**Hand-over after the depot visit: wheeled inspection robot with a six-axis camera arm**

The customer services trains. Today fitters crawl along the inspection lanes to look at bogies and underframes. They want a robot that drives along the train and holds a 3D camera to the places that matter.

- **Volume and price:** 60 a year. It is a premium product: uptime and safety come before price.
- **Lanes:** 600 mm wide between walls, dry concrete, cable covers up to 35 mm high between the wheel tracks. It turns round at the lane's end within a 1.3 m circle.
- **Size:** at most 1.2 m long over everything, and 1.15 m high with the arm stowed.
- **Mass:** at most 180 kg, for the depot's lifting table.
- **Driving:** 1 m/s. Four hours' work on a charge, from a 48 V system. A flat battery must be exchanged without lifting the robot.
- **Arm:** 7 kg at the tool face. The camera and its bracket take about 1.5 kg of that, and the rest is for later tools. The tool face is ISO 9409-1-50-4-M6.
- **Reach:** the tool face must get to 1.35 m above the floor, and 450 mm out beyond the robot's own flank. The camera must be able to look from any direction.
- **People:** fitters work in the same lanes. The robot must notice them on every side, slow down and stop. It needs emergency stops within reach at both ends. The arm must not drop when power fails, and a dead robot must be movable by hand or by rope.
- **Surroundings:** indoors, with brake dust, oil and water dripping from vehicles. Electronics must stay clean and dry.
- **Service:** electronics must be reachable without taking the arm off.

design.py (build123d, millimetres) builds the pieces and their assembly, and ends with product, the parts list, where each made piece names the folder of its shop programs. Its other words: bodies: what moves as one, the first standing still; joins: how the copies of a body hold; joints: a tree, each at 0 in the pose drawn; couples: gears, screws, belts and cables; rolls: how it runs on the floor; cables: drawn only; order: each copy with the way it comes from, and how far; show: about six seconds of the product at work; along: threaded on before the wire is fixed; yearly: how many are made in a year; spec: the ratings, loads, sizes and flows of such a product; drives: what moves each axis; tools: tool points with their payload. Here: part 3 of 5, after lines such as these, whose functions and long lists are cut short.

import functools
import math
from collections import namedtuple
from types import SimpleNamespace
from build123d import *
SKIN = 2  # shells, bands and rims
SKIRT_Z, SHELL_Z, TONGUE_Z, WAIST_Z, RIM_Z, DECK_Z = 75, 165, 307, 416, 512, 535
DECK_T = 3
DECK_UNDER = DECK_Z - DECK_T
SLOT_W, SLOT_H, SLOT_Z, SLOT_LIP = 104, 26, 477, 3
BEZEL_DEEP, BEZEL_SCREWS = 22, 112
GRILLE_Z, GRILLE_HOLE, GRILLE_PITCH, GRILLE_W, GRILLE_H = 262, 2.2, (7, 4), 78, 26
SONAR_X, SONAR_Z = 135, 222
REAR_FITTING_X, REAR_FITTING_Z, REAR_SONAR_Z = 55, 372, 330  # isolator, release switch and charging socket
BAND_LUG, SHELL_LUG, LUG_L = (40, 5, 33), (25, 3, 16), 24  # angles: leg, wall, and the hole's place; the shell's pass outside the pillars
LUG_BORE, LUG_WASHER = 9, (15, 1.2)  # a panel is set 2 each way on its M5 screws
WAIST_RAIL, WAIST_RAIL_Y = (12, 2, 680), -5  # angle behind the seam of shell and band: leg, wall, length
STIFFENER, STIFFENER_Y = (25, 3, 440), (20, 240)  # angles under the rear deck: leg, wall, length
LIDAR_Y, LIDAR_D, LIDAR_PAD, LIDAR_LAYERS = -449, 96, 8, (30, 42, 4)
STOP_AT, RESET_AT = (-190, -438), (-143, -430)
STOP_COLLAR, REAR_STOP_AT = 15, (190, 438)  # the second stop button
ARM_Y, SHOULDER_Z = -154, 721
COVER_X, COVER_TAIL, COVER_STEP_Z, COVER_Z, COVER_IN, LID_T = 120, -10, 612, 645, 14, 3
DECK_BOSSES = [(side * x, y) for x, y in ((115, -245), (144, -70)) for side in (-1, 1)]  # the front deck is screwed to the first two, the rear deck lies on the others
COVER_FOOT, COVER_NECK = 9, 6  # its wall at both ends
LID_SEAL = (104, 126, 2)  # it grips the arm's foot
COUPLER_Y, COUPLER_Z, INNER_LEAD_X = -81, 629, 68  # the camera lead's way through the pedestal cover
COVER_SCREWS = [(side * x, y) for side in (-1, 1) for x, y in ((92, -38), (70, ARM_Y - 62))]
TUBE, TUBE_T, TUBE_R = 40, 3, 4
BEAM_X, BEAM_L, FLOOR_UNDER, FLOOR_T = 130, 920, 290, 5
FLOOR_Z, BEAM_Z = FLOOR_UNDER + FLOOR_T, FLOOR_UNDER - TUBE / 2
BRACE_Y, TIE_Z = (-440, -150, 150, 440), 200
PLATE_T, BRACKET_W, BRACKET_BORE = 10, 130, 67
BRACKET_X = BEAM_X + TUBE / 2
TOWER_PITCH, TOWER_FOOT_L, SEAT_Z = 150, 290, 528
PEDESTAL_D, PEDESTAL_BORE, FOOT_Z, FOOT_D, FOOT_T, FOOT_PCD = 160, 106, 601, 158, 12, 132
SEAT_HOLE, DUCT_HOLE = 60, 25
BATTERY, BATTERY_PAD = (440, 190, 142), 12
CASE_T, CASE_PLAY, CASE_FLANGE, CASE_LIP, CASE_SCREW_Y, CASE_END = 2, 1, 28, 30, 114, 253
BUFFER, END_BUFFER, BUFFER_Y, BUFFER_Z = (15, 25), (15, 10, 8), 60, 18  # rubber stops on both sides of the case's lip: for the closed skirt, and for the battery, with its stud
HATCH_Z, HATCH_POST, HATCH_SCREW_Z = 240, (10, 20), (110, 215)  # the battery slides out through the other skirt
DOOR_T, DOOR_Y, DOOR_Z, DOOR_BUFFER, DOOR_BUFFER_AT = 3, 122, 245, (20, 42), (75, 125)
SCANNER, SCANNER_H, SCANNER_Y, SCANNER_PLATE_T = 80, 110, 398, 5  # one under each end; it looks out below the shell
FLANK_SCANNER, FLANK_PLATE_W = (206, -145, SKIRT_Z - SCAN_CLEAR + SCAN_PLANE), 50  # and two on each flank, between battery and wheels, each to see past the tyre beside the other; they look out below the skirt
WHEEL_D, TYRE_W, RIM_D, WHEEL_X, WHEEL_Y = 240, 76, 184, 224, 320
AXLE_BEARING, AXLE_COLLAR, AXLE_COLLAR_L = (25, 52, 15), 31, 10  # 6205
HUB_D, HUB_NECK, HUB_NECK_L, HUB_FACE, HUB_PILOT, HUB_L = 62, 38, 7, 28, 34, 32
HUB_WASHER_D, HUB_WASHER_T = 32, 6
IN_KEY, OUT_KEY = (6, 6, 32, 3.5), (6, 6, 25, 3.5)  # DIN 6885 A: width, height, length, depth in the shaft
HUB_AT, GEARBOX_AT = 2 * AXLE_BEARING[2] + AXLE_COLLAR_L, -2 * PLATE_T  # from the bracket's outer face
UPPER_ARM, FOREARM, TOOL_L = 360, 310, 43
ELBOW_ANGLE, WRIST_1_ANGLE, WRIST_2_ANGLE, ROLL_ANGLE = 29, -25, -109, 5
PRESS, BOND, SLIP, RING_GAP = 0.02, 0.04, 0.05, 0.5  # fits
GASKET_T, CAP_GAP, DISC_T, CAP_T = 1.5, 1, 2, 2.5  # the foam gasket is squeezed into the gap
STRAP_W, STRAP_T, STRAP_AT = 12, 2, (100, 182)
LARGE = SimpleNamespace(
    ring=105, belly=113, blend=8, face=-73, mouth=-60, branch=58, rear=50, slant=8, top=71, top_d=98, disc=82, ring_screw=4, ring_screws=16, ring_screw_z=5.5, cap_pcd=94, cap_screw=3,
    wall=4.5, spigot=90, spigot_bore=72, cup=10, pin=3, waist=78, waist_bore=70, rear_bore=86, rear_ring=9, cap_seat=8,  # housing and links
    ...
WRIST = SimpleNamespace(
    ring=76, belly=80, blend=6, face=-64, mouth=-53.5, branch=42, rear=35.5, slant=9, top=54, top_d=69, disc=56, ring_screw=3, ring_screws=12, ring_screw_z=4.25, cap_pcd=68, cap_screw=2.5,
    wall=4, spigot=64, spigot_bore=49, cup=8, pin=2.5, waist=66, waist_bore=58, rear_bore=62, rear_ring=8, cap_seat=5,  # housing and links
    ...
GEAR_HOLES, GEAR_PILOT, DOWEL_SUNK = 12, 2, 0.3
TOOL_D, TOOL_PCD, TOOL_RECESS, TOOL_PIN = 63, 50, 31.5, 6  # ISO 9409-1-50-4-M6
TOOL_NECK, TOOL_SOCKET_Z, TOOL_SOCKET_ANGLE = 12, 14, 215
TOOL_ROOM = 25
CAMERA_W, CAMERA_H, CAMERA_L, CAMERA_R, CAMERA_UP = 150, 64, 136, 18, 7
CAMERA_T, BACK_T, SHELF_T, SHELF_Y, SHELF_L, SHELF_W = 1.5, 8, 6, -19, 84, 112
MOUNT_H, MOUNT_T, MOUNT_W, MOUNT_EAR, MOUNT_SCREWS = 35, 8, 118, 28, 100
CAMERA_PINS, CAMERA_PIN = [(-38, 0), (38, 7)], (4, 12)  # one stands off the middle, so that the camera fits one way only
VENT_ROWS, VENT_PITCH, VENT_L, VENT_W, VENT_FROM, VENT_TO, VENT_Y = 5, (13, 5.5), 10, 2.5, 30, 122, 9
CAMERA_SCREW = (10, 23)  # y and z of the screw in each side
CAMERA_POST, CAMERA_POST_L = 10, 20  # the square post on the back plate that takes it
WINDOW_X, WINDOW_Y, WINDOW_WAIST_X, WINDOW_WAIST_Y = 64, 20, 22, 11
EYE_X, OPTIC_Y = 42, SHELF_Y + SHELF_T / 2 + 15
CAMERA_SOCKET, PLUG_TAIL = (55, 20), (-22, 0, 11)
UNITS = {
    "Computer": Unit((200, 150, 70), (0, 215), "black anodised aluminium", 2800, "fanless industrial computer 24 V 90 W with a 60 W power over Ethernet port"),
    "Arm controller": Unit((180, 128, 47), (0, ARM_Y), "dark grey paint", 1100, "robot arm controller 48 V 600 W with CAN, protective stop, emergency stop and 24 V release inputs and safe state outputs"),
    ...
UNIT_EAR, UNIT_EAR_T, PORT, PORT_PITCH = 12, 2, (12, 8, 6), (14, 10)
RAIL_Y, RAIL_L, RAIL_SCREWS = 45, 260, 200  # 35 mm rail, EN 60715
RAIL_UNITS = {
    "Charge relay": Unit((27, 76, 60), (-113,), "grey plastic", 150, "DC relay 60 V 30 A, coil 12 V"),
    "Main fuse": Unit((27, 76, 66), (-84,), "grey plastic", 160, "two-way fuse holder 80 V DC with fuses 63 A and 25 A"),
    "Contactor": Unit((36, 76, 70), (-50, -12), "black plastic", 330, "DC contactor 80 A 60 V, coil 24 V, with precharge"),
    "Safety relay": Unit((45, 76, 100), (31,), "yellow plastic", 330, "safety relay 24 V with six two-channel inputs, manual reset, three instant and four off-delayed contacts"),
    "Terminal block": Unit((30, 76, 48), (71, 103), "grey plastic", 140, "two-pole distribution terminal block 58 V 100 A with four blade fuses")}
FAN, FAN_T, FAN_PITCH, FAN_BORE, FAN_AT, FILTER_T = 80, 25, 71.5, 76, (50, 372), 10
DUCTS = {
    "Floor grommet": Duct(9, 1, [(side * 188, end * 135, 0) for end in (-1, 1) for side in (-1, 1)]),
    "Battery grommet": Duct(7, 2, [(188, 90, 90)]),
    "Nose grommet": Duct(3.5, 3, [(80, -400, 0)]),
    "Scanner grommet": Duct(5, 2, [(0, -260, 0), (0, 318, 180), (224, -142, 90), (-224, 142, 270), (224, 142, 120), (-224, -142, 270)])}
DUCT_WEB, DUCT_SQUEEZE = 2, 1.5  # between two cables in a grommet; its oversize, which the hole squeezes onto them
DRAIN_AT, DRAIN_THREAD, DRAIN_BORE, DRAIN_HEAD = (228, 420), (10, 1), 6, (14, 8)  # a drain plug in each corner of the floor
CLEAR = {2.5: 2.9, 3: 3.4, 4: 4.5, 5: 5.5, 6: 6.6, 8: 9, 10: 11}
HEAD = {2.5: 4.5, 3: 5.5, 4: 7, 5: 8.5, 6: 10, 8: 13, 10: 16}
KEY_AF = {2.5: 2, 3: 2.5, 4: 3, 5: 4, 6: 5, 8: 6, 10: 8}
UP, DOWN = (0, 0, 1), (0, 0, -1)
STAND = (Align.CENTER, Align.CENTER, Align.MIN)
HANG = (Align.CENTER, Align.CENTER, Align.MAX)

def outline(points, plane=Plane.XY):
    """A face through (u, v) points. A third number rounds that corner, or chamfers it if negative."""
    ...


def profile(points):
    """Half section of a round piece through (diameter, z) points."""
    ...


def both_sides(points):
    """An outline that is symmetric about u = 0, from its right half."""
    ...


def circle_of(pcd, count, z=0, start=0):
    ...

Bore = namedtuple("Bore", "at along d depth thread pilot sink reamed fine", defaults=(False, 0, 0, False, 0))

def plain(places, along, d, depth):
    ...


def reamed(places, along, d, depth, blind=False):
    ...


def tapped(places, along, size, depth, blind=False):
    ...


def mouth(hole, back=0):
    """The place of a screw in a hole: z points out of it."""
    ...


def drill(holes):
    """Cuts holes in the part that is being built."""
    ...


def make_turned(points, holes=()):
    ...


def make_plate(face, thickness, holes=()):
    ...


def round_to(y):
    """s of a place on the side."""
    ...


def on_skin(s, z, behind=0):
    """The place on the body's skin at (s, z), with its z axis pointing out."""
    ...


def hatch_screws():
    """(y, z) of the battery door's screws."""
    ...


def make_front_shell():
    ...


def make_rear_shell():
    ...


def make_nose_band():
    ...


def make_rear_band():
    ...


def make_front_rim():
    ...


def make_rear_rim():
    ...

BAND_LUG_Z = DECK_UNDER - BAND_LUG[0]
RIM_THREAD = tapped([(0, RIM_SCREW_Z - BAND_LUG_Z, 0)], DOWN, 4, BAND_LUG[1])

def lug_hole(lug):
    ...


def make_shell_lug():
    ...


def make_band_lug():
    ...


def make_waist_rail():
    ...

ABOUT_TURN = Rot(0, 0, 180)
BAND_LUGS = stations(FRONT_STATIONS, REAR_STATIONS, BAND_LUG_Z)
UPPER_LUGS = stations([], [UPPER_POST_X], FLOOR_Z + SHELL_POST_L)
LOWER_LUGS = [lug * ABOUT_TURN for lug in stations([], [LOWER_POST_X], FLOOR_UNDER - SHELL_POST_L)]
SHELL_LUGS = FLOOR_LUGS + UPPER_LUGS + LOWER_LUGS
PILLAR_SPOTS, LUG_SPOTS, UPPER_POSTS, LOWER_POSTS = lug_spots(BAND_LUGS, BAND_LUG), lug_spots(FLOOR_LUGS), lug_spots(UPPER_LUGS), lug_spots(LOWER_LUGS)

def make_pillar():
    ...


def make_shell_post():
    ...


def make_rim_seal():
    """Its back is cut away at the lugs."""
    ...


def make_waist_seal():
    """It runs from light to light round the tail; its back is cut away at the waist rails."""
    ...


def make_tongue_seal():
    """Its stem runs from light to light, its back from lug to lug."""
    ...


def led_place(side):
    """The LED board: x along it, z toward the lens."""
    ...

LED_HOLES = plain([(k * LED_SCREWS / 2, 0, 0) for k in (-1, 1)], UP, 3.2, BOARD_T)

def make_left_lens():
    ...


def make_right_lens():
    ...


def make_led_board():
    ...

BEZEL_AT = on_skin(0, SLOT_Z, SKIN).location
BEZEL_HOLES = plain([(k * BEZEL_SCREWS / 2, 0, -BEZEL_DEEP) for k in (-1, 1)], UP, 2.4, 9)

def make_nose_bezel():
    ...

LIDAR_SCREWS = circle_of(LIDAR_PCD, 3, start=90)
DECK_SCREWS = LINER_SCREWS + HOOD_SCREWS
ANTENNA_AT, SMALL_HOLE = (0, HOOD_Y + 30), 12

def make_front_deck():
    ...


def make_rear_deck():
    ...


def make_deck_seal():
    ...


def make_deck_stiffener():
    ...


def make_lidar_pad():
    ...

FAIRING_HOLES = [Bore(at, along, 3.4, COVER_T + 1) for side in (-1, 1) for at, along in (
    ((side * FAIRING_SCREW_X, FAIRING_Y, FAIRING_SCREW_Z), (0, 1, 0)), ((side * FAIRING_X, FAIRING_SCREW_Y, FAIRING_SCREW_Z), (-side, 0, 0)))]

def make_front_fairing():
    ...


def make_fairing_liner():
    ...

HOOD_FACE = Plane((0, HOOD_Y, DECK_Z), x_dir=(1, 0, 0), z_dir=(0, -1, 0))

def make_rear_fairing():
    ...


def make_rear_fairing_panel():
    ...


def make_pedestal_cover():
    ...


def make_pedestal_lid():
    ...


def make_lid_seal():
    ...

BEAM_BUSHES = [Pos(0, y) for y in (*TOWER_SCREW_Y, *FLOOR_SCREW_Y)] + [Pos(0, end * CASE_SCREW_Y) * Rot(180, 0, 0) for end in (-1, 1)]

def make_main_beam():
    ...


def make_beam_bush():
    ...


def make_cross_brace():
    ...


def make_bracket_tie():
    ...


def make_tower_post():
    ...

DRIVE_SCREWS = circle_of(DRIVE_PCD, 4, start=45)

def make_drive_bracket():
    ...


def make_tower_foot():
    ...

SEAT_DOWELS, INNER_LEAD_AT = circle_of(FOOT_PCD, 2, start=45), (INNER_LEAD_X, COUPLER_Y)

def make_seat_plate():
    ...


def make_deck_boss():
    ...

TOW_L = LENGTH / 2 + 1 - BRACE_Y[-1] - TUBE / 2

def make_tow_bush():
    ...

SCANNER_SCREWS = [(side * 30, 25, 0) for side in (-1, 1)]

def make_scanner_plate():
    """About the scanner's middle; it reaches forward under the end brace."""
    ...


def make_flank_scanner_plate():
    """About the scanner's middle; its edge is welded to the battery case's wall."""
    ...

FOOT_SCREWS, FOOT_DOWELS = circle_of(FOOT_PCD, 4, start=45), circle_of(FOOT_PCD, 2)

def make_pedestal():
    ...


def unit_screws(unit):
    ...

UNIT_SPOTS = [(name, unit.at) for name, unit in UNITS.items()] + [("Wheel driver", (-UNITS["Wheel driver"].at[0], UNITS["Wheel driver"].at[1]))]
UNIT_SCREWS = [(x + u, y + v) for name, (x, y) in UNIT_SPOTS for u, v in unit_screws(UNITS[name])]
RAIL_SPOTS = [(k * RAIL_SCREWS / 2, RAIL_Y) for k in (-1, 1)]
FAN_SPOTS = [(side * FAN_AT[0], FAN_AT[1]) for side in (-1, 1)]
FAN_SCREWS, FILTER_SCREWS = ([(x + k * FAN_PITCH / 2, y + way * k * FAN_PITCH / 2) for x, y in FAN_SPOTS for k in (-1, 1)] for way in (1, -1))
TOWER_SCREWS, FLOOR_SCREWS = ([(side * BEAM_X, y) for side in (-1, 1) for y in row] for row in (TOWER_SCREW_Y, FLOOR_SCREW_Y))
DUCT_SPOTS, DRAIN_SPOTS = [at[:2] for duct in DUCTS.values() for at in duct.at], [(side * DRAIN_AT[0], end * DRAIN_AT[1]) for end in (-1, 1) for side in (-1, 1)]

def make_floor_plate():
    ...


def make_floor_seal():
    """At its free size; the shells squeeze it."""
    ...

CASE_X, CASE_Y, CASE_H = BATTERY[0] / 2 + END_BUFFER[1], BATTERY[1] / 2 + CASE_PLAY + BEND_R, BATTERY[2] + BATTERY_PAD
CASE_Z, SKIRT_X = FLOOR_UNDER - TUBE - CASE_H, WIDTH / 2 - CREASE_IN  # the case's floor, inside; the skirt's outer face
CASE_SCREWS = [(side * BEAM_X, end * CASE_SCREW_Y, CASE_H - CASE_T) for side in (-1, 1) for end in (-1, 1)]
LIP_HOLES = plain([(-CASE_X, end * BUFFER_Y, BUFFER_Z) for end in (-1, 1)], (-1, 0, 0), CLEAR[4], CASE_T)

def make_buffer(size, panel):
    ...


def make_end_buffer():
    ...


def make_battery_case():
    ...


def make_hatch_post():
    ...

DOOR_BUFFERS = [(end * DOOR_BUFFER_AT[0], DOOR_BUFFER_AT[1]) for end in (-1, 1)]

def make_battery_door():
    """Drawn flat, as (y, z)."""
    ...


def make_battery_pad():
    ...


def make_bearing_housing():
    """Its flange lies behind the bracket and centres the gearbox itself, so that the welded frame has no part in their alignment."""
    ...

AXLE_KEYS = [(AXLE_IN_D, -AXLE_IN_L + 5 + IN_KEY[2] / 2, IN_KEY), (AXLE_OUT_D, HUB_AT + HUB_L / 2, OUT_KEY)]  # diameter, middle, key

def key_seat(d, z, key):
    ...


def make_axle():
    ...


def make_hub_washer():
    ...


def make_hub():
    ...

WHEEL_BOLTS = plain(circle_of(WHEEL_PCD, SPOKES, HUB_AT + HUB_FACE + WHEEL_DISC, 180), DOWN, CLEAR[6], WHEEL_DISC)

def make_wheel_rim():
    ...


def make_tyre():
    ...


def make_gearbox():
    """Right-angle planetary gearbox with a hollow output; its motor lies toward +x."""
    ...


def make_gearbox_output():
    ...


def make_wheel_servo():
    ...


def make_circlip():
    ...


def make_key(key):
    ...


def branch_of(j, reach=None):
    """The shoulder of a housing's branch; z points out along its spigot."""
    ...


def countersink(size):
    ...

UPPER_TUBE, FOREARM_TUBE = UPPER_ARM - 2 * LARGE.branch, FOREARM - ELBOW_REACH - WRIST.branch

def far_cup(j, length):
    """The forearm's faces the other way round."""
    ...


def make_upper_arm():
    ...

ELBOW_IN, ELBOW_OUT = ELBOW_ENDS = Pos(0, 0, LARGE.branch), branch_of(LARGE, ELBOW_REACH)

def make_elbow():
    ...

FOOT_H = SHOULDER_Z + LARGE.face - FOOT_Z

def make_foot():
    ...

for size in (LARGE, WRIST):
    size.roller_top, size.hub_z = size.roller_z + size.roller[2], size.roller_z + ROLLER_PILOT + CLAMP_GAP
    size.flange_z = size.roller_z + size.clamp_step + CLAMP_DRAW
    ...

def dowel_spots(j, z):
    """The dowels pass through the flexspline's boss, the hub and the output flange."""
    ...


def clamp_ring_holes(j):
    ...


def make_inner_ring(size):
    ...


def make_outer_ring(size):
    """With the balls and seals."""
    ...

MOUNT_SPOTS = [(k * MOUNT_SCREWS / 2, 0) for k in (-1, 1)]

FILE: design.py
MOUNT_PILOT, MOUNT_SEAT = 4, 12
MOUNT_PIN = (0, TOOL_PCD / 2)
MOUNT_HOLES = (plain(circle_of(TOOL_PCD, 4, MOUNT_H, 45), DOWN, CLEAR[6], MOUNT_H) + plain(circle_of(TOOL_PCD, 4, MOUNT_H, 45), DOWN, 11, MOUNT_H - MOUNT_SEAT)
               + plain([(x, y, MOUNT_H) for x, y in MOUNT_SPOTS], DOWN, CLEAR[5], MOUNT_T) + reamed([(*MOUNT_PIN, 0)], UP, TOOL_PIN + SLIP, 7, blind=True)
               + reamed([(x, y, MOUNT_H) for x, y in CAMERA_PINS], DOWN, CAMERA_PIN[0] + SLIP, MOUNT_T))


def mount_ears(grow=0):
    with BuildSketch() as ears:
        RectangleRounded(MOUNT_W + 2 * grow, MOUNT_EAR + 2 * grow, 8 + grow)
        Circle(TOOL_D / 2 + 2 + grow)
        fillet([v for v in ears.vertices() if abs(v.X) < TOOL_D / 2 + 1 + grow], 8)
    return ears.sketch


def make_camera_mount():
    with BuildPart() as mount:
        revolve(profile([(0, -MOUNT_PILOT), (TOOL_RECESS - SLIP, -MOUNT_PILOT, -0.5), (TOOL_RECESS - SLIP, 0), (TOOL_D + 4, 0), (TOOL_D + 4, MOUNT_H), (0, MOUNT_H)]), Axis.Z)
        extrude(Plane.XY.offset(MOUNT_H - MOUNT_T) * mount_ears(), MOUNT_T)
        drill(MOUNT_HOLES)
    return mount.part


def camera_section(inset, top=0):
    x, y = CAMERA_W / 2 - inset, CAMERA_H / 2
    return both_sides([(x, inset - y, CAMERA_R - inset), (x, y - top)])


BACK_INSET = CAMERA_T + 0.2
SHELF_SCREWS = [(k * 22, SHELF_Y) for k in (-1, 1)]
CAMERA_POST_SPOTS = [(k * ((CAMERA_W - CAMERA_POST) / 2 - BACK_INSET), CAMERA_SCREW[0]) for k in (1, -1)]
PROCESSOR_SCREWS = [(k * 24 - 12, 14) for k in (-1, 1)]
BACK_HOLES = (tapped([(x, -CAMERA_UP, BACK_T) for x, _ in MOUNT_SPOTS], DOWN, 5, BACK_T) + [Bore((x, y, 0), UP, CLEAR[3], BACK_T, sink=countersink(3)) for x, y in SHELF_SCREWS + CAMERA_POST_SPOTS]
              + tapped([(x, y, BACK_T) for x, y in PROCESSOR_SCREWS], DOWN, 3, BACK_T) + plain([(*CAMERA_SOCKET, BACK_T)], DOWN, 12.2, BACK_T)
              + reamed([(x, y - CAMERA_UP, BACK_T) for x, y in CAMERA_PINS], DOWN, CAMERA_PIN[0], BACK_T))
CAMERA_POST_SIDE = tapped([(CAMERA_POST / 2, 0, CAMERA_SCREW[1] - BACK_T)], (-1, 0, 0), 3, CAMERA_POST)
CAMERA_POST_HOLES = CAMERA_POST_SIDE + tapped([(0, 0, 0)], UP, 3, 9, blind=True)


def camera_back_flat():
    return outline(camera_section(BACK_INSET, BACK_INSET))


def make_camera_back():
    return make_plate(camera_back_flat(), BACK_T, BACK_HOLES)


def make_camera_post():
    return make_plate(Rectangle(CAMERA_POST, CAMERA_POST), CAMERA_POST_L, CAMERA_POST_HOLES)


# The shelf lies flat: x across, y forward from the camera's back plate.
OPTIC_SCREWS = [(x, y) for x in (-EYE_X, 0, EYE_X) for y in (40, 60)]
SHELF_HOLES = plain([(x, y, 0) for x, y in OPTIC_SCREWS], UP, CLEAR[3], SHELF_T) + tapped([(x, 0, SHELF_T / 2) for x, _ in SHELF_SCREWS], (0, 1, 0), 3, 9, blind=True)
SHELF_AT = Plane((0, SHELF_Y - SHELF_T / 2, BACK_T), x_dir=(-1, 0, 0), z_dir=(0, 1, 0)).location


def camera_shelf_flat():
    return outline(both_sides([(32, 0), (32, 14, 4), (SHELF_W / 2, 28, 4), (SHELF_W / 2, SHELF_L, 4)]))


def make_camera_shelf():
    return make_plate(camera_shelf_flat(), SHELF_T, SHELF_HOLES)


def vent_spots():
    """(y, z) of the slots in each side."""
    rows = [(VENT_Y + (row - VENT_ROWS // 2) * VENT_PITCH[1], VENT_FROM + VENT_L / 2 + row % 2 * VENT_PITCH[0] / 2) for row in range(VENT_ROWS)]
    return [(y, z + k * VENT_PITCH[0]) for y, z in rows for k in range(int((VENT_TO - VENT_L / 2 - z) // VENT_PITCH[0]) + 1)]


def make_camera_wrap():
    with BuildPart() as wrap:
        extrude(outline(camera_section(0)), CAMERA_L)
        extrude(outline(camera_section(CAMERA_T)), CAMERA_L, mode=Mode.SUBTRACT)
        with BuildSketch(Plane.YZ):
            with Locations(*vent_spots()):
                SlotOverall(VENT_L, VENT_W, rotation=90)
            with Locations(CAMERA_SCREW):
                Circle(CLEAR[3] / 2)
        extrude(amount=CAMERA_W, both=True, mode=Mode.SUBTRACT)
    return wrap.part


def window_face(grow=0):
    x, y, waist = WINDOW_X + grow, WINDOW_Y + grow, WINDOW_WAIST_Y + grow
    right = [(WINDOW_WAIST_X - grow / 2, -waist, 4), (WINDOW_WAIST_X + 12 - grow / 2, -y, 8), (x, -y, 8), (x, y, 12), (WINDOW_WAIST_X + 12 - grow / 2, y, 8), (WINDOW_WAIST_X - grow / 2, waist, 4)]
    return outline(both_sides(right))


def make_camera_lid():
    t, top = CAMERA_T, CAMERA_H / 2
    with BuildPart() as lid:
        extrude(outline([(top, 0), (top, CAMERA_L, 2 * t), (-top, CAMERA_L), (-top, CAMERA_L - t), (top - t, CAMERA_L - t, t), (top - t, 0)], Plane.YZ), CAMERA_W, both=True)
        extrude(outline(camera_section(t)), CAMERA_L, mode=Mode.INTERSECT)
        extrude(Plane.XY.offset(CAMERA_L) * window_face(), -t, mode=Mode.SUBTRACT)
    return lid.part


HOOD_L = 20


def make_lens_hood():
    front = CAMERA_L - CAMERA_T
    with BuildPart() as hood:
        extrude(Plane.XY.offset(front) * window_face(5), -1.5)
        extrude(Plane.XY.offset(front) * window_face(2), -HOOD_L)
        extrude(Plane.XY.offset(front) * window_face(), 2 - HOOD_L, mode=Mode.SUBTRACT)
        with BuildSketch(Plane.XY.offset(front)):
            with Locations((-EYE_X, OPTIC_Y), (EYE_X, OPTIC_Y)):
                Circle(14)
            with Locations((0, OPTIC_Y)):
                RectangleRounded(30, 14, 3)
        extrude(amount=-HOOD_L, mode=Mode.SUBTRACT)
    return hood.part


OPTIC_HOLES = tapped([(0, -15, BACK_T + y) for _, y in OPTIC_SCREWS[:2]], (0, 1, 0), 3, 5.5)


def make_image_camera():
    with BuildPart() as camera:
        with Locations((0, 0, BACK_T + 28)):
            Box(29, 30, 44, align=STAND)
        revolve(profile([(0, 80), (26, 80), (26, 92), (28, 92), (28, 100), (26, 100), (26, 113), (22, 113), (22, 110), (0, 111.5)]), Axis.Z)
        drill(OPTIC_HOLES)
    return camera.part


def make_projector():
    with BuildPart() as projector:
        with Locations((0, 0, BACK_T + 28)):
            Box(40, 30, 62, align=STAND)
        with Locations((0, 0, BACK_T + 90)):
            Box(28, 12, 16, align=STAND)
        with Locations((0, 15, BACK_T + 32)), GridLocations(6, 0, 7, 1):
            Box(2, 10, 50, align=(Align.CENTER, Align.MIN, Align.MIN))
        drill(OPTIC_HOLES)
    return projector.part


def make_camera_processor():
    (x0, y), (x1, _) = PROCESSOR_SCREWS
    with BuildPart() as module:
        with Locations(((x0 + x1) / 2, y, BACK_T)):
            Box(x1 - x0 + 10, 26, 2, align=STAND)
            Box(x1 - x0 - 10, 26, 10, align=STAND)
        drill(plain([(x, y, BACK_T) for x, y in PROCESSOR_SCREWS], UP, CLEAR[3], 2))
    return module.part


# ---------------------------------------------------------------- other bought parts

def make_screw(size, length, kind="cap"):
    """ISO 4762 cap, ISO 7380 button or ISO 10642 countersunk screw."""
    top = {"cap": size, "button": 0.55 * size, "sunk": 0}[kind]
    head = {"cap": [(size, 0), (HEAD[size], 0), (HEAD[size], top, -0.1 * size)], "sunk": [(size, -0.62 * size), (2.24 * size, 0)],
            "button": [(size, 0), (1.9 * size, 0), (1.9 * size, 0.1 * size), (1.5 * size, 0.38 * size), (0.85 * size, top)]}[kind]
    with BuildPart() as screw:
        revolve(profile([(0, -length), (size, -length, -0.12 * size)] + head + [(0, top)]), Axis.Z)
        with BuildSketch(Plane.XY.offset(top)):
            RegularPolygon(KEY_AF[size] * (0.5 if kind == "cap" else 0.4), 6, major_radius=False)
        extrude(amount=-0.45 * size, mode=Mode.SUBTRACT)
    return screw.part


def make_lug_screw(length):
    """M5, with a captive washer."""
    (washer, t), shank = LUG_WASHER, make_screw(5, length)
    with BuildPart() as screw:
        Cylinder(washer / 2, t, align=STAND)
        with Locations((0, 0, t)):
            add(shank)
    return screw.part


EYE_THREAD, EYE_COLLAR, EYE_RING = (10, 17), (25, 4), (25, 45)  # DIN 580 M10


def make_towing_eye():
    inner, outer = EYE_RING
    with BuildPart() as eye:
        revolve(profile([(0, -EYE_THREAD[1]), (EYE_THREAD[0], -EYE_THREAD[1], -1), (EYE_THREAD[0], 0), (EYE_COLLAR[0], 0), EYE_COLLAR, (6, 8), (0, 8)]), Axis.Z)
        with Locations(Location((0, 0, outer / 2 + 0.5), (90, 0, 0))):
            Torus((outer + inner) / 4, (outer - inner) / 4)
    return eye.part


def make_tapping_screw(size, length):
    with BuildPart() as screw:
        revolve(profile([(0, -length), (0.2 * size, -length), (size, 0.8 * size - length), (size, 0), (1.9 * size, 0), (1.9 * size, 0.45 * size), (1.24 * size, 0.83 * size), (0, 0.83 * size)]), Axis.Z)
        with Locations((0, 0, 0.83 * size)), PolarLocations(0, 2, angular_range=180):
            Box(size, 0.22 * size, size, mode=Mode.SUBTRACT)
    return screw.part


def make_dowel(d, length):
    return make_turned([(0, 0), (d, 0, -0.1 * d), (d, length, -0.1 * d), (0, length)])


BATTERY_PORT = (BATTERY[0] / 2 + 10, 55, 110)  # the top of its plug


def make_battery():
    with BuildPart() as battery:
        Box(*BATTERY, align=STAND)
        fillet(battery.edges(), 4)
        with Locations(BATTERY_PORT):
            Box(20, 36, 40, align=HANG)
        with BuildSketch(Plane.XY.offset(30)):  # handle
            with Locations((BATTERY[0] / 2, 0)):
                RectangleRounded(68, 116, 14)
                RectangleRounded(52, 100, 6, mode=Mode.SUBTRACT)
        extrude(amount=16)
    return battery.part


SCANNER_HOLES, SCANNER_PORT = tapped(SCANNER_SCREWS, DOWN, 5, 9), (0, SCANNER / 2, -17)


def make_scanner():
    """It hangs by its base; both cables leave at its back."""
    with BuildPart() as scanner:
        with BuildSketch():
            RectangleRounded(SCANNER, SCANNER, 6)
        extrude(amount=45 - SCANNER_H)
        revolve(profile([(0, 45 - SCANNER_H), (62, 45 - SCANNER_H), (76, 5 - SCANNER_H), (76, -SCANNER_H, 2), (0, -SCANNER_H)]), Axis.Z)
        drill(SCANNER_HOLES)
    return scanner.part


def port_of(unit, k):
    """Top of the k-th plug on a unit, counted along its longer side from the middle."""
    width, depth, height = unit.size
    return (k * PORT_PITCH[0], 0, height + PORT[2]) if width > depth else (0, k * PORT_PITCH[1], height + PORT[2])


def ports(unit):
    width, depth, _ = unit.size
    reach = min(5, (max(width, depth) // 2 - 8) // PORT_PITCH[width <= depth])
    return range(-reach, reach + 1)


def make_unit(unit):
    width, depth, height = unit.size
    with BuildPart() as box:
        Box(width, depth, height, align=STAND)
        chamfer(box.edges().filter_by(Axis.Y).group_by(Axis.Z)[-1], 3)
        with Locations((0, 0, height / 2)), GridLocations(width, 9, 2, depth // 9 - 1):  # cooling grooves
            Box(5, 4, height - 12, mode=Mode.SUBTRACT)
        Box(width, depth + 2 * UNIT_EAR, UNIT_EAR_T, align=STAND)
        with Locations(*[port_of(unit, k) for k in ports(unit)]):
            Box(*PORT, align=HANG)
        drill(plain([(x, y, 0) for x, y in unit_screws(unit)], UP, CLEAR[4], UNIT_EAR_T))
    return box.part


RAIL_H = 7.5

def make_rail():
    with BuildPart() as rail:
        extrude(outline(both_sides([(13.5, 0), (13.5, RAIL_H - 1), (17.5, RAIL_H - 1), (17.5, RAIL_H), (12.5, RAIL_H), (12.5, 1)]), Plane.YZ), RAIL_L / 2, both=True)
        drill(plain([(x, 0, 0) for x, _ in RAIL_SPOTS], UP, CLEAR[4], 1))
    return rail.part


def make_rail_unit(unit):
    width, depth, height = unit.size
    with BuildPart() as module:
        extrude(outline(both_sides([(17.5, RAIL_H), (17.5, RAIL_H - 1), (17, RAIL_H - 1), (17, 3), (depth / 2, 3), (depth / 2, height, -3)]), Plane.YZ), width / 2, both=True)
        with Locations(*[port_of(unit, k) for k in ports(unit)]):
            Box(width - 11, *PORT[1:], align=HANG)
    return module.part


def make_fan():
    with BuildPart() as fan:
        with BuildSketch(Plane.XY, Plane.XY.offset(FAN_T - 4)):
            RectangleRounded(FAN, FAN, 3.5)
        extrude(amount=4)
        Cylinder(FAN / 2 - 0.2, FAN_T, align=STAND)
        Cylinder(FAN_BORE / 2, FAN_T, align=STAND, mode=Mode.SUBTRACT)
        Cylinder(17.5, FAN_T - 0.5, align=STAND)
        with PolarLocations(0, 2, angular_range=180):
            Box(FAN_BORE + 1, 4, 3, align=STAND)
        with PolarLocations(26.5, 7), Locations(Location((0, 0, 14), (38, 0, 0))):
            Box(20, 20, 1.2)
        with GridLocations(FAN_PITCH, FAN_PITCH, 2, 2):
            Cylinder(4, FAN_T, align=STAND)
            Cylinder(2.15, FAN_T, align=STAND, mode=Mode.SUBTRACT)
    return fan.part


FILTER_HOLES = plain([(side * FAN_PITCH / 2, end * FAN_PITCH / 2, -4) for side in (-1, 1) for end in (-1, 1)], UP, CLEAR[4], 4)


def make_filter_guard():
    """It hangs under the floor, below a fan."""
    with BuildPart() as guard:
        with BuildSketch():
            RectangleRounded(FAN, FAN, 3.5)
        extrude(amount=-4)
        Cylinder(FAN / 2 - 0.2, FILTER_T, align=HANG)
        Cylinder(FAN_BORE / 2, FILTER_T - 2, align=HANG, mode=Mode.SUBTRACT)
        with BuildSketch():
            Circle(FAN_BORE / 2 - 2)
            with GridLocations(8, 0, 9, 1):
                Rectangle(2, FAN, mode=Mode.SUBTRACT)
        extrude(amount=-FILTER_T, mode=Mode.SUBTRACT)
        drill(FILTER_HOLES)
    return guard.part


def make_filter_mat():
    return make_turned([(0, 2 - FILTER_T), (FAN_BORE, 2 - FILTER_T), (FAN_BORE, -2), (0, -2)])


def grommet_flanges(hole, panel):
    return [(hole + 2.4, -1.5, -1), (hole + 2.4, 0), (hole, 0), (hole, panel), (hole + 5, panel), (hole + 5, panel + 1.5, 0.7)]


def make_grommet(hole, panel):
    return make_turned([(hole - 5, -1.5, 0.7), *grommet_flanges(hole, panel), (hole - 5, panel + 1.5, 0.7)])


def duct_row(duct):
    """The cables' places across their grommet."""
    return [(k - (duct.count - 1) / 2) * (duct.d + DUCT_WEB) for k in range(duct.count)]


def make_sealing_grommet(duct):
    return make_turned([(0, -1.5), *grommet_flanges(DUCT_HOLE + DUCT_SQUEEZE, FLOOR_T), (0, FLOOR_T + 1.5)], plain([(x, 0, -FLOOR_T) for x in duct_row(duct)], UP, duct.d, 3 * FLOOR_T))


DRAIN_L = FLOOR_T - 0.5


def make_drain_plug():
    """It ends just below the floor's face; the water leaves by the sides of its head, where spray doesn't get in."""
    flats, head = DRAIN_HEAD
    with BuildPart() as plug:
        with BuildSketch():
            RegularPolygon(flats / 2, 6, major_radius=False)
        extrude(amount=-head)
        Cylinder(DRAIN_THREAD[0] / 2, DRAIN_L, align=STAND)
        drill(plain([(0, 0, DRAIN_L)], DOWN, DRAIN_BORE, DRAIN_L + head - 1.5) + plain([(0, flats / 2, 3.2 - head)], (0, -1, 0), DRAIN_BORE / 2, flats))
    return plug.part


LIDAR_HOLES = tapped(LIDAR_SCREWS, UP, 4, 7)


def make_lidar_base():
    with BuildPart() as base:
        revolve(profile([(0, 0), (LIDAR_D, 0, -1.5), (LIDAR_D, LIDAR_LAYERS[0]), (0, LIDAR_LAYERS[0])]), Axis.Z)
        with PolarLocations(LIDAR_D / 2, 32, start_angle=-42, angular_range=272):  # cooling ribs
            Box(4, 2.6, LIDAR_LAYERS[0] - 7, align=STAND, mode=Mode.SUBTRACT)
        drill(LIDAR_HOLES)
    return base.part


def make_lidar_window():
    low, high = LIDAR_LAYERS[0], sum(LIDAR_LAYERS[:2])
    return make_turned([(0, low), (LIDAR_D - 1, low), (LIDAR_D - 1, high), (0, high)])


def make_lidar_top():
    low, high = sum(LIDAR_LAYERS[:2]), sum(LIDAR_LAYERS)
    return make_turned([(0, low), (LIDAR_D - 1, low), (LIDAR_D - 1, high, 3.5), (0, high)])


def make_panel_body(d, front, depth):
    """A fitting whose threaded body passes through a panel; front is its outline on the panel's face."""
    return make_turned([(0, -depth), (d - 2, -depth), (d - 2, -12), (d, -12), (d, 0)] + front)


def make_panel_nut(d, panel):
    with BuildPart() as nut:
        with BuildSketch(Plane.XY.offset(-panel)):
            RegularPolygon(0.6 * d, 6, major_radius=False)
            Circle(d / 2, mode=Mode.SUBTRACT)
        extrude(amount=-3.5)
    return nut.part


def panel_threads(d, pitch, panel):
    """Of the body and of its nut."""
    return ([{"male": True, "d": d, "pitch": pitch, "from": [0, 0, -12], "to": [0, 0, -0.5]}], [{"male": False, "d": d, "pitch": pitch, "from": [0, 0, -panel], "to": [0, 0, -panel - 3.5]}])


def make_stop_body():
    return make_panel_body(22, [(28, 0), (28, 6), (26.5, 6), (26.5, 7.5), (28, 7.5), (28, STOP_COLLAR, -1), (0, STOP_COLLAR)], 42)


def make_stop_head():
    z = STOP_COLLAR
    return make_turned([(0, z), (18, z), (18, z + 1), (31, z + 1), (36, z + 8, 2), (36, z + 16, 3), (0, z + 17)])


def make_release_switch():
    with BuildPart() as switch:
        add(make_panel_body(22, [(28, 0), (28, 10, -1), (0, 10)], 40))
        with Locations((0, 0, 10)):
            Box(2, 9, 6, align=HANG, mode=Mode.SUBTRACT)
    return switch.part


def make_reset_button():
    return make_panel_body(22, [(25, 0), (25, 1.5, -1), (17, 1.5), (17, 1), (16, 1), (16, 1.5), (0, 1.5)], 30)


def make_charging_socket():
    """With its cap on."""
    return make_panel_body(22, [(32, 0), (32, 3), (24, 3), (24, 5), (28, 5), (28, 15, -1), (0, 15)], 24)


def make_isolator():
    with BuildPart() as switch:
        add(make_panel_body(22, [(40, 0), (40, 5, -1.5), (0, 5)], 46))
        with Locations((0, 0, 5)):
            Box(9, 36, 12, align=STAND)
    return switch.part


def make_sonar():
    with BuildPart() as sonar:
        add(make_panel_body(16, [(0, 0)], 22))
        with BuildSketch():
            RectangleRounded(30, 24, 3)
        extrude(amount=11)
        fillet(sonar.edges().group_by(Axis.Z)[-1], 2)
        with BuildSketch(Plane.YZ.offset(15)):  # a port in its outer side
            with Locations((0, 5)):
                SlotOverall(13, 5)
        extrude(amount=-4, mode=Mode.SUBTRACT)
    return sonar.part


def make_antenna():
    return make_panel_body(12, [(22, 0), (22, 6), (12, 12), (10, 62, 3), (0, 62)], 14)


def make_camera_socket():
    """With the cable's angled plug screwed in."""
    with BuildPart() as socket:
        revolve(profile([(0, -14), (12, -14), (12, 0), (16, 0), (16, 4), (14, 4), (14, 18, 3), (0, 18)]), Axis.Z)
        with BuildSketch(Plane.YZ):
            with Locations(PLUG_TAIL[1:]):
                Circle(5)
        extrude(amount=PLUG_TAIL[0])
    return socket.part


def make_tool_socket():
    return make_turned([(0, -9), (8, -9), (8, 0), (10, 0), (10, 2.5, -0.5), (6, 2.5), (6, 1), (0, 1)])


def make_speaker():
    return make_turned([(0, -16), (25, -16), (25, -8.5), (39, -8.5), (43, -1.5), (50, -1.5), (50, 0), (44, 0), (44, -1), (18, -6.5), (0, -4.5)])


def make_depth_camera():
    with BuildPart() as camera:
        for wider, higher, deep in ((-4, 2, 25), (18, 6, 2)):  # case and flange
            with BuildSketch():
                SlotOverall(SLOT_W + wider, SLOT_H + higher)
            extrude(amount=-deep)
        with GridLocations(25, 0, 4, 1):
            Cylinder(5, 1, align=HANG, mode=Mode.SUBTRACT)
        drill(plain([(h.at[0], 0, 0) for h in BEZEL_HOLES], DOWN, 3.2, 2))
    return camera.part


STRAP_EYE = 9  # the cable's middle above the link


def make_strap(d, width=STRAP_W):
    """A band round a link, with an eye for the camera cable toward +x."""
    with BuildPart() as strap:
        with BuildSketch():
            Circle(d / 2 + STRAP_T)
            with Locations((d / 2 + STRAP_EYE, 0)):
                Circle(STRAP_EYE - 1.5)
                Circle(4.5, mode=Mode.SUBTRACT)
            Circle(d / 2, mode=Mode.SUBTRACT)
        extrude(amount=width / 2, both=True)
    return strap.part


# ---------------------------------------------------------------- places

def cupped_on(spigot, j):
    """A joint's output, with its cup on that spigot."""
    return spigot * Pos(0, 0, -j.face)


def housed_in(cup, j):
    """A joint's housing, with its branch in that cup."""
    return cup * branch_of(j).inverse()


FOOT_AT = Pos(0, ARM_Y, FOOT_Z)
OUT_1 = cupped_on(FOOT_AT * Pos(0, 0, FOOT_H), LARGE)
JOINT_1 = OUT_1 * ABOUT_TURN
OUT_2 = cupped_on(JOINT_1 * branch_of(LARGE), LARGE)
JOINT_2 = OUT_2 * Rot(0, 0, 90)
UPPER_AT = JOINT_2 * branch_of(LARGE)
JOINT_3 = housed_in(UPPER_AT * far_cup(LARGE, UPPER_TUBE), LARGE)
OUT_3 = JOINT_3 * Rot(0, 0, ELBOW_ANGLE)
ELBOW_AT = OUT_3 * Pos(0, 0, LARGE.face) * ELBOW_IN.inverse()
FOREARM_AT = ELBOW_AT * ELBOW_OUT
JOINT_4 = housed_in(FOREARM_AT * far_cup(WRIST, FOREARM_TUBE), WRIST)
OUT_4 = JOINT_4 * Rot(0, 0, WRIST_1_ANGLE)
JOINT_5 = housed_in(OUT_4 * Pos(0, 0, WRIST.face), WRIST)
OUT_5 = JOINT_5 * Rot(0, 0, WRIST_2_ANGLE)
JOINT_6 = housed_in(OUT_5 * Pos(0, 0, WRIST.face), WRIST)
OUT_6 = JOINT_6 * Rot(0, 0, ROLL_ANGLE)
TOOL_AT = OUT_6 * Pos(0, 0, WRIST.face) * Rot(0, 180, 0)
MOUNT_AT = TOOL_AT * Pos(0, 0, TOOL_L) * Rot(0, 0, -90)
CAMERA_AT = MOUNT_AT * Pos(0, CAMERA_UP, MOUNT_H)
LARGE.joints, LARGE.outputs = [JOINT_1, JOINT_2, JOINT_3], [OUT_1, OUT_2, OUT_3]
WRIST.joints, WRIST.outputs = [JOINT_4, JOINT_5, JOINT_6], [OUT_4, OUT_5, OUT_6]
LARGE.cups = [at * Pos(0, 0, LARGE.face) for at in LARGE.outputs] + [UPPER_AT, UPPER_AT * far_cup(LARGE, UPPER_TUBE), FOREARM_AT]
WRIST.cups = [at * Pos(0, 0, WRIST.face) for at in WRIST.outputs] + [FOREARM_AT * far_cup(WRIST, FOREARM_TUBE)]
UPPER_STRAPS = [UPPER_AT * Pos(0, 0, z) * Rot(0, 0, turn) for z, turn in zip(STRAP_AT, (25, 30))]
FOREARM_STRAP = FOREARM_AT * Pos(0, 0, FOREARM_TUBE / 2)
TOOL_STRAP = TOOL_AT * Pos(0, 0, TOOL_L - TOOL_NECK / 2)

CORNERS = [(side, end) for end in (-1, 1) for side in (-1, 1)]
DRIVES = [Plane((side * (BRACKET_X + PLATE_T), end * WHEEL_Y, WHEEL_D / 2), x_dir=(0, -end, 0), z_dir=(side, 0, 0)).location for side, end in CORNERS]
BRACKETS = [Plane((side * BRACKET_X, end * WHEEL_Y, WHEEL_D / 2), x_dir=(0, side, 0), z_dir=(side, 0, 0)).location for side, end in CORNERS]
LIDAR_AT = Pos(0, LIDAR_Y, DECK_Z + LIDAR_PAD)
SONARS = [end * on_skin(side * SONAR_X, z).location * Rot(0, 0, 90 - 90 * side) for end, z in ((Location(), SONAR_Z), (ABOUT_TURN, REAR_SONAR_Z)) for side in (-1, 1)]
ISOLATOR_AT, RELEASE_AT, CHARGING_AT = (ABOUT_TURN * on_skin(side * REAR_FITTING_X, REAR_FITTING_Z).location for side in (1, 0, -1))
TOW_AT = ABOUT_TURN * on_skin(0, BEAM_Z, TOW_L - 1).location
END_SCANNERS = [end * Pos(0, -SCANNER_Y, FLOOR_UNDER - TUBE - SCANNER_PLATE_T) for end in (Location(), ABOUT_TURN)]
FLANK_SCANNERS = [side * Pos(FLANK_SCANNER[0], end * FLANK_SCANNER[1], FLANK_SCANNER[2]) * Rot(0, 0, 90) for end in (1, -1) for side in (Location(), ABOUT_TURN)]
FLANK_PLATES = FLANK_SCANNERS[:2] + [at * Pos(0, 0, SCANNER_PLATE_T) * Rot(0, 180, 0) for at in FLANK_SCANNERS[2:]]  # turned over on the case's other wall
SCANNERS = END_SCANNERS + FLANK_SCANNERS
DOOR_AT = Plane.YZ.offset(SKIRT_X).location
COUPLER_AT = Plane((COVER_X - COVER_IN, COUPLER_Y, COUPLER_Z), x_dir=(0, 1, 0), z_dir=(1, 0, 0)).location
SPEAKER_AT = on_skin(0, GRILLE_Z, SKIN).location
DEPTH_CAMERA_AT = BEZEL_AT * Pos(0, 0, -BEZEL_DEEP)
FLIP = Rot(180, 0, 0)


def each(places, part, *within):
    """A copy of the part at each place, or one for each place within it."""
    return [place * inner * part for place in places for inner in within or [Location()]]


def screws(holes, back=0):
    return [mouth(h, back) for h in holes]


def from_above(spots, z):
    return [Pos(x, y, z) for x, y, *_ in spots]


def from_below(spots, z):
    return [Pos(x, y, z) * FLIP for x, y, *_ in spots]


def joint_screw_size(j, which):
    return {"flange": j.flange_screw, "out": j.out_screw, "boss": j.boss_screw, "tie": j.tie_screw, "cap": j.cap_screw}.get(which, j.small_screw), j.lengths[which]


def joint_screw(j, which):
    return make_screw(*joint_screw_size(j, which))


def at_height(z):
    return Pos(0, 0, z)


def unit_places(name):
    return [Pos(x, y, FLOOR_Z) for spot_name, (x, y) in UNIT_SPOTS if spot_name == name]


def rail_places(name):
    return [Pos(x, RAIL_Y, FLOOR_Z) for x in RAIL_UNITS[name].at]


def duct_places(name):
    return [Pos(x, y, FLOOR_UNDER) * Rot(0, 0, turn) for x, y, turn in DUCTS[name].at]


def clamp_screws(j):
    return screws(clamp_ring_holes(j), -j.flange_sunk)


def dowel_places(j):
    return [Pos(at) for at in dowel_spots(j, j.boss_top - DOWEL_SUNK - j.lengths["dowel"])]


def tube_bearings(j):
    return [at_height(j.nose_z), at_height(j.tube_bearing_z)]


SIDES = (-1, 1)
ACROSS, UPRIGHT = Rot(0, 0, 90), Rot(90, 0, 0)
STOP_PLACE, RESET_PLACE, REAR_STOP_PLACE, ANTENNA_PLACE = (Pos(*at, DECK_Z) for at in (STOP_AT, RESET_AT, REAR_STOP_AT, ANTENNA_AT))
CAMERA_SOCKET_AT = CAMERA_AT * Pos(*CAMERA_SOCKET) * FLIP
CAMERA_POSTS = [CAMERA_AT * Pos(x, y, BACK_T) * side for (x, y), side in zip(CAMERA_POST_SPOTS, (Location(), ABOUT_TURN))]
CAMERA_COVER_SCREWS = [post * screw for post in CAMERA_POSTS for screw in screws(CAMERA_POST_SIDE, BACK_INSET)]
RIM_SCREWS = [lug * Pos(0, RIM_THREAD[0].at[1], SKIN) for lug in BAND_LUGS]
POST_SCREWS = [lug * screw for lug in UPPER_LUGS + LOWER_LUGS for screw in screws(lug_hole(SHELL_LUG))]
LED_PLACES = [led_place(side) for side in SIDES]
AXLE_SEATS = [at_height(0), at_height(HUB_AT - AXLE_BEARING[2])]
TOOL_FUSE_AT = TOOL_AT * Rot(0, 0, TOOL_SOCKET_ANGLE) * Pos(0, 15.5, TOOL_ROOM)

if __name__ == "__main__":
    assembly = Compound(children=[
        # Frame
        *each([Pos(side * BEAM_X, 0, BEAM_Z) for side in SIDES], make_main_beam()),  # Main beam
        *each([Pos(side * BEAM_X, 0, BEAM_Z) for side in SIDES], make_beam_bush(), *BEAM_BUSHES),  # Beam bush
        *each([Pos(0, y, BEAM_Z) * ACROSS for y in BRACE_Y], make_cross_brace()),  # Cross brace
        *each([Pos(0, end * WHEEL_Y, TIE_Z) * ACROSS for end in SIDES], make_bracket_tie()),  # Bracket tie
        *each(BRACKETS, make_drive_bracket()),  # Drive bracket
        *each(END_SCANNERS, make_scanner_plate()),  # Scanner plate
        TOW_AT * make_tow_bush(),  # Tow bush-1
        TOW_AT * at_height(TOW_L) * make_towing_eye(),  # Towing eye-1
        at_height(FLOOR_UNDER) * make_floor_plate(),  # Floor plate-1
        at_height(FLOOR_UNDER) * make_floor_seal(),  # Floor seal-1
        *each(from_above(FLOOR_SCREWS, FLOOR_Z), make_screw(6, 16)),  # Floor screw
        *each(duct_places("Floor grommet"), make_sealing_grommet(DUCTS["Floor grommet"])),  # Floor grommet
        *each(duct_places("Battery grommet"), make_sealing_grommet(DUCTS["Battery grommet"])),  # Battery grommet
        *each(duct_places("Nose grommet"), make_sealing_grommet(DUCTS["Nose grommet"])),  # Nose grommet
        *each(duct_places("Scanner grommet"), make_sealing_grommet(DUCTS["Scanner grommet"])),  # Scanner grommet
        *each(from_above(DRAIN_SPOTS, FLOOR_UNDER), make_drain_plug()),  # Drain plug
        *each([Pos(side * BEAM_X, ARM_Y, FLOOR_Z) for side in SIDES], make_tower_foot()),  # Tower foot
        *each([Pos(side * BEAM_X, ARM_Y + end * TOWER_PITCH / 2, (FLOOR_Z + SEAT_Z) / 2) * UPRIGHT for side, end in CORNERS], make_tower_post()),  # Tower post
        at_height(SEAT_Z - PLATE_T) * make_seat_plate(),  # Seat plate-1
        Pos(*INNER_LEAD_AT, SEAT_Z - PLATE_T) * make_grommet(DUCT_HOLE, PLATE_T),  # Seat grommet-1
        *each(from_above(DECK_BOSSES, SEAT_Z - PLATE_T), make_deck_boss()),  # Deck boss
        *each(from_above(TOWER_SCREWS, FLOOR_Z + PLATE_T), make_screw(6, 25)),  # Tower screw
        Pos(0, ARM_Y, SEAT_Z) * make_pedestal(),  # Pedestal-1
        *each([Pos(0, ARM_Y)], make_dowel(6, 16), *from_above(SEAT_DOWELS, SEAT_Z - 7)),  # Pedestal dowel
        *each([Pos(0, ARM_Y)], make_screw(10, 30), *from_below(circle_of(FOOT_PCD, 4), SEAT_Z - PLATE_T)),  # Pedestal screw
        # Wheel drives
        *each(DRIVES, make_gearbox()),  # Gearbox
        *each(DRIVES, make_gearbox_output()),  # Gearbox output
        *each(DRIVES, make_wheel_servo()),  # Wheel servo
        *each(DRIVES, make_bearing_housing()),  # Bearing housing
        *each(DRIVES, make_screw(8, 30), *from_above(DRIVE_SCREWS, 0)),  # Drive screw
        *each(DRIVES, make_axle()),  # Axle
        *each(DRIVES, make_inner_ring(AXLE_BEARING), *AXLE_SEATS),  # Axle bearing inner ring
        *each(DRIVES, make_outer_ring(AXLE_BEARING), *AXLE_SEATS),  # Axle bearing outer ring
        *each(DRIVES, make_circlip(), at_height(HUB_AT + 0.1)),  # Circlip
        *each(DRIVES, make_key(IN_KEY), key_seat(*AXLE_KEYS[0]).location),  # Gearbox key
        *each(DRIVES, make_key(OUT_KEY), key_seat(*AXLE_KEYS[1]).location),  # Hub key
        *each(DRIVES, make_hub(), at_height(HUB_AT)),  # Hub
        *each(DRIVES, make_hub_washer(), at_height(HUB_AT + HUB_L)),  # Hub washer
        *each(DRIVES, make_screw(10, 25), at_height(HUB_AT + HUB_L + HUB_WASHER_T)),  # Hub screw
        *each(DRIVES, make_wheel_rim()),  # Wheel rim
        *each(DRIVES, make_tyre()),  # Tyre
        *each(DRIVES, make_screw(6, 25), *screws(WHEEL_BOLTS)),  # Wheel bolt
        # Battery and electrics
        at_height(CASE_Z) * make_battery_case(),  # Battery case-1
        at_height(CASE_Z) * make_battery(),  # Battery-1
        *each([at_height(CASE_Z)], make_buffer(BUFFER, CASE_T), *screws(LIP_HOLES)),  # Skirt buffer
        *each([at_height(CASE_Z)], make_end_buffer(), *screws(LIP_HOLES)),  # Battery buffer
        *each([Pos(side * BEAM_X, 0, FLOOR_UNDER - TUBE - BATTERY_PAD) for side in SIDES], make_battery_pad()),  # Battery pad
        *each(from_below(CASE_SCREWS, CASE_Z + CASE_H - CASE_T), make_screw(6, 12)),  # Battery case screw
        *each([Pos(SKIRT_X - SKIN - HATCH_POST[0] / 2, y) for y, _ in hatch_screws()[::2]], make_hatch_post()),  # Hatch post
        DOOR_AT * make_battery_door(),  # Battery door-1
        *each([DOOR_AT], make_buffer(DOOR_BUFFER, DOOR_T), *from_above(DOOR_BUFFERS, DOOR_T)),  # Door buffer
        *each([DOOR_AT], make_screw(4, 8, "button"), *from_above(DOOR_BUFFERS, DOOR_T)),  # Door buffer screw
        *each([DOOR_AT], make_screw(5, 16, "button"), *from_above(hatch_screws(), DOOR_T)),  # Door screw
        *each(FLANK_PLATES, make_flank_scanner_plate()),  # Flank scanner plate
        *each(SCANNERS, make_scanner()),  # Safety scanner
        *each(SCANNERS, make_screw(5, 12), *from_above(SCANNER_SCREWS, SCANNER_PLATE_T)),  # Scanner screw
        *each(unit_places("Computer"), make_unit(UNITS["Computer"])),  # Computer
        *each(unit_places("Arm controller"), make_unit(UNITS["Arm controller"])),  # Arm controller
        *each(unit_places("Motion controller"), make_unit(UNITS["Motion controller"])),  # Motion controller
        *each(unit_places("Inertial unit"), make_unit(UNITS["Inertial unit"])),  # Inertial unit
        *each(unit_places("Wheel driver"), make_unit(UNITS["Wheel driver"])),  # Wheel driver
        *each(unit_places("Converter 24 V"), make_unit(UNITS["Converter 24 V"])),  # Converter 24 V
        *each(unit_places("Converter 12 V"), make_unit(UNITS["Converter 12 V"])),  # Converter 12 V
        *each(unit_places("Router"), make_unit(UNITS["Router"])),  # Router
        *each(unit_places("Brake resistor"), make_unit(UNITS["Brake resistor"])),  # Brake resistor
        *each(unit_places("Safety controller"), make_unit(UNITS["Safety controller"])),  # Safety controller
        *each(unit_places("Release battery"), make_unit(UNITS["Release battery"])),  # Release battery
        *each(from_above(UNIT_SCREWS, FLOOR_Z + UNIT_EAR_T), make_screw(4, 6)),  # Unit screw
        Pos(0, RAIL_Y, FLOOR_Z) * make_rail(),  # Rail-1
        *each(from_above(RAIL_SPOTS, FLOOR_Z + 1), make_screw(4, 6)),  # Rail screw
        *each(rail_places("Charge relay"), make_rail_unit(RAIL_UNITS["Charge relay"])),  # Charge relay
        *each(rail_places("Main fuse"), make_rail_unit(RAIL_UNITS["Main fuse"])),  # Main fuse
        *each(rail_places("Contactor"), make_rail_unit(RAIL_UNITS["Contactor"])),  # Contactor
        *each(rail_places("Safety relay"), make_rail_unit(RAIL_UNITS["Safety relay"])),  # Safety relay
        *each(rail_places("Terminal block"), make_rail_unit(RAIL_UNITS["Terminal block"])),  # Terminal block
        *each(from_above(FAN_SPOTS, FLOOR_Z), make_fan()),  # Fan
        *each(from_above(FAN_SCREWS, FLOOR_Z + FAN_T), make_screw(4, 30)),  # Fan screw
        *each(from_above(FAN_SPOTS, FLOOR_UNDER), make_filter_guard()),  # Filter guard
        *each(from_above(FAN_SPOTS, FLOOR_UNDER), make_filter_mat()),  # Filter mat
        *each(from_below(FILTER_SCREWS, FLOOR_UNDER - 4), make_screw(4, 8)),  # Filter screw
        # Shells and bands
        Location() * make_front_shell(),  # Front shell-1
        ABOUT_TURN * make_rear_shell(),  # Rear shell-1
        *each(SHELL_LUGS, make_shell_lug()),  # Shell lug
        *each(from_above(LUG_SPOTS, FLOOR_Z + SHELL_LUG[1]), make_lug_screw(10)),  # Shell screw
        *each(from_above(UPPER_POSTS, FLOOR_Z) + from_below(LOWER_POSTS, FLOOR_UNDER), make_shell_post()),  # Shell post
        *each(from_below(UPPER_POSTS, FLOOR_UNDER) + from_above(LOWER_POSTS, FLOOR_Z), make_screw(5, 16)),  # Post foot screw
        *each(POST_SCREWS, make_lug_screw(16)),  # Post lug screw
        *each([on_skin(side * round_to(WAIST_RAIL_Y), WAIST_Z - WAIST_RAIL[0] / 2, SKIN).location for side in SIDES], make_waist_rail()),  # Waist rail
        Location() * make_waist_seal(),  # Waist seal-1
        Location() * make_tongue_seal(),  # Tongue seal-1
        Location() * make_right_lens(),  # Right lens-1
        Location() * make_left_lens(),  # Left lens-1
        *each(LED_PLACES, make_led_board()),  # LED board
        *each(LED_PLACES, make_tapping_screw(2.9, 9.5), *screws(LED_HOLES)),  # LED board screw
        *each(SONARS, make_sonar()),  # Ultrasonic sensor
        *each(SONARS, make_panel_nut(16, SKIN)),  # Sensor nut
        SPEAKER_AT * make_speaker(),  # Loudspeaker-1
        ISOLATOR_AT * make_isolator(),  # Isolator switch-1
        CHARGING_AT * make_charging_socket(),  # Charging socket-1
        RELEASE_AT * make_release_switch(),  # Release switch-1
        *each([ISOLATOR_AT, CHARGING_AT, RELEASE_AT], make_panel_nut(22, SKIN)),  # Rear panel nut
        *each(from_above(PILLAR_SPOTS, FLOOR_Z), make_pillar()),  # Pillar
        *each(from_below(PILLAR_SPOTS, FLOOR_UNDER), make_screw(5, 16)),  # Pillar screw
        Location() * make_nose_band(),  # Nose band-1
        ABOUT_TURN * make_rear_band(),  # Rear band-1
        *each(BAND_LUGS, make_band_lug()),  # Band lug
        *each(from_above(PILLAR_SPOTS, BAND_LUG_Z + BAND_LUG[1]), make_lug_screw(16)),  # Band screw
        Location() * make_rim_seal(),  # Rim seal-1
        BEZEL_AT * make_nose_bezel(),  # Nose bezel-1
        DEPTH_CAMERA_AT * make_depth_camera(),  # Depth camera-1
        *each([BEZEL_AT], make_tapping_screw(2.9, 9.5), *screws(BEZEL_HOLES, 2)),  # Depth camera screw
        # Deck
        at_height(SEAT_Z) * make_deck_seal(),  # Deck seal-1
        at_height(DECK_UNDER) * make_front_deck(),  # Front deck-1
        *each(from_above(DECK_BOSSES[:2], DECK_Z), make_screw(5, 8, "button")),  # Boss screw
        at_height(DECK_UNDER) * make_rear_deck(),  # Rear deck-1
        *each([Pos(0, y, DECK_UNDER) for y in STIFFENER_Y], make_deck_stiffener()),  # Deck stiffener
        Location() * make_front_rim(),  # Front rim-1
        ABOUT_TURN * make_rear_rim(),  # Rear rim-1
        *each(RIM_SCREWS, make_screw(4, 8, "button")),  # Rim screw
        Location() * make_fairing_liner(),  # Fairing liner-1
        Location() * make_front_fairing(),  # Front fairing-1
        *each(screws(FAIRING_HOLES), make_tapping_screw(2.9, 9.5)),  # Fairing screw

        Location() * make_rear_fairing(),  # Rear fairing-1
        HOOD_FACE.location * at_height(-DISC_T) * make_rear_fairing_panel(),  # Rear fairing panel-1
        Location() * make_pedestal_cover(),  # Pedestal cover-1
        *each(from_below(COVER_SCREWS, SEAT_Z - PLATE_T), make_tapping_screw(4.2, 22)),  # Cover screw
        COUPLER_AT * make_camera_socket(),  # Lead coupler-1
        COUPLER_AT * make_panel_nut(12, COVER_NECK),  # Coupler nut-1
        *each(from_below(DECK_SCREWS, DECK_UNDER), make_tapping_screw(4.2, 13)),  # Deck screw
        at_height(COVER_Z) * make_pedestal_lid(),  # Pedestal lid-1
        Pos(0, ARM_Y, COVER_Z - LID_SEAL[2]) * make_lid_seal(),  # Lid seal-1
        *each(from_above(COVER_SCREWS, COVER_Z + LID_T), make_tapping_screw(2.9, 9.5)),  # Lid screw
        Pos(0, LIDAR_Y, DECK_UNDER) * make_grommet(SMALL_HOLE, DECK_T),  # Deck grommet-1
        Pos(0, LIDAR_Y, DECK_Z) * make_lidar_pad(),  # Lidar pad-1
        LIDAR_AT * make_lidar_base(),  # Lidar base-1
        LIDAR_AT * make_lidar_window(),  # Lidar window-1
        LIDAR_AT * make_lidar_top(),  # Lidar top-1
        *each([Pos(0, LIDAR_Y)], make_screw(4, 16), *from_below(LIDAR_SCREWS, DECK_UNDER)),  # Lidar screw
        *each([STOP_PLACE, REAR_STOP_PLACE], make_stop_body()),  # Stop button
        *each([STOP_PLACE, REAR_STOP_PLACE], make_stop_head()),  # Stop button head
        RESET_PLACE * make_reset_button(),  # Reset button-1
        *each([STOP_PLACE, RESET_PLACE, REAR_STOP_PLACE], make_panel_nut(22, DECK_T)),  # Button nut
        ANTENNA_PLACE * make_antenna(),  # Antenna-1
        ANTENNA_PLACE * make_panel_nut(12, DECK_T),  # Antenna nut-1
        # Links of the arm
        FOOT_AT * make_foot(),  # Foot-1
        *each([FOOT_AT], make_dowel(6, 16), *from_above(FOOT_DOWELS, -9)),  # Foot dowel
        *each([FOOT_AT], make_screw(8, 30), *from_above(FOOT_SCREWS, FOOT_T)),  # Foot screw
        UPPER_AT * make_upper_arm(),  # Upper arm-1
        ELBOW_AT * make_elbow(),  # Elbow-1
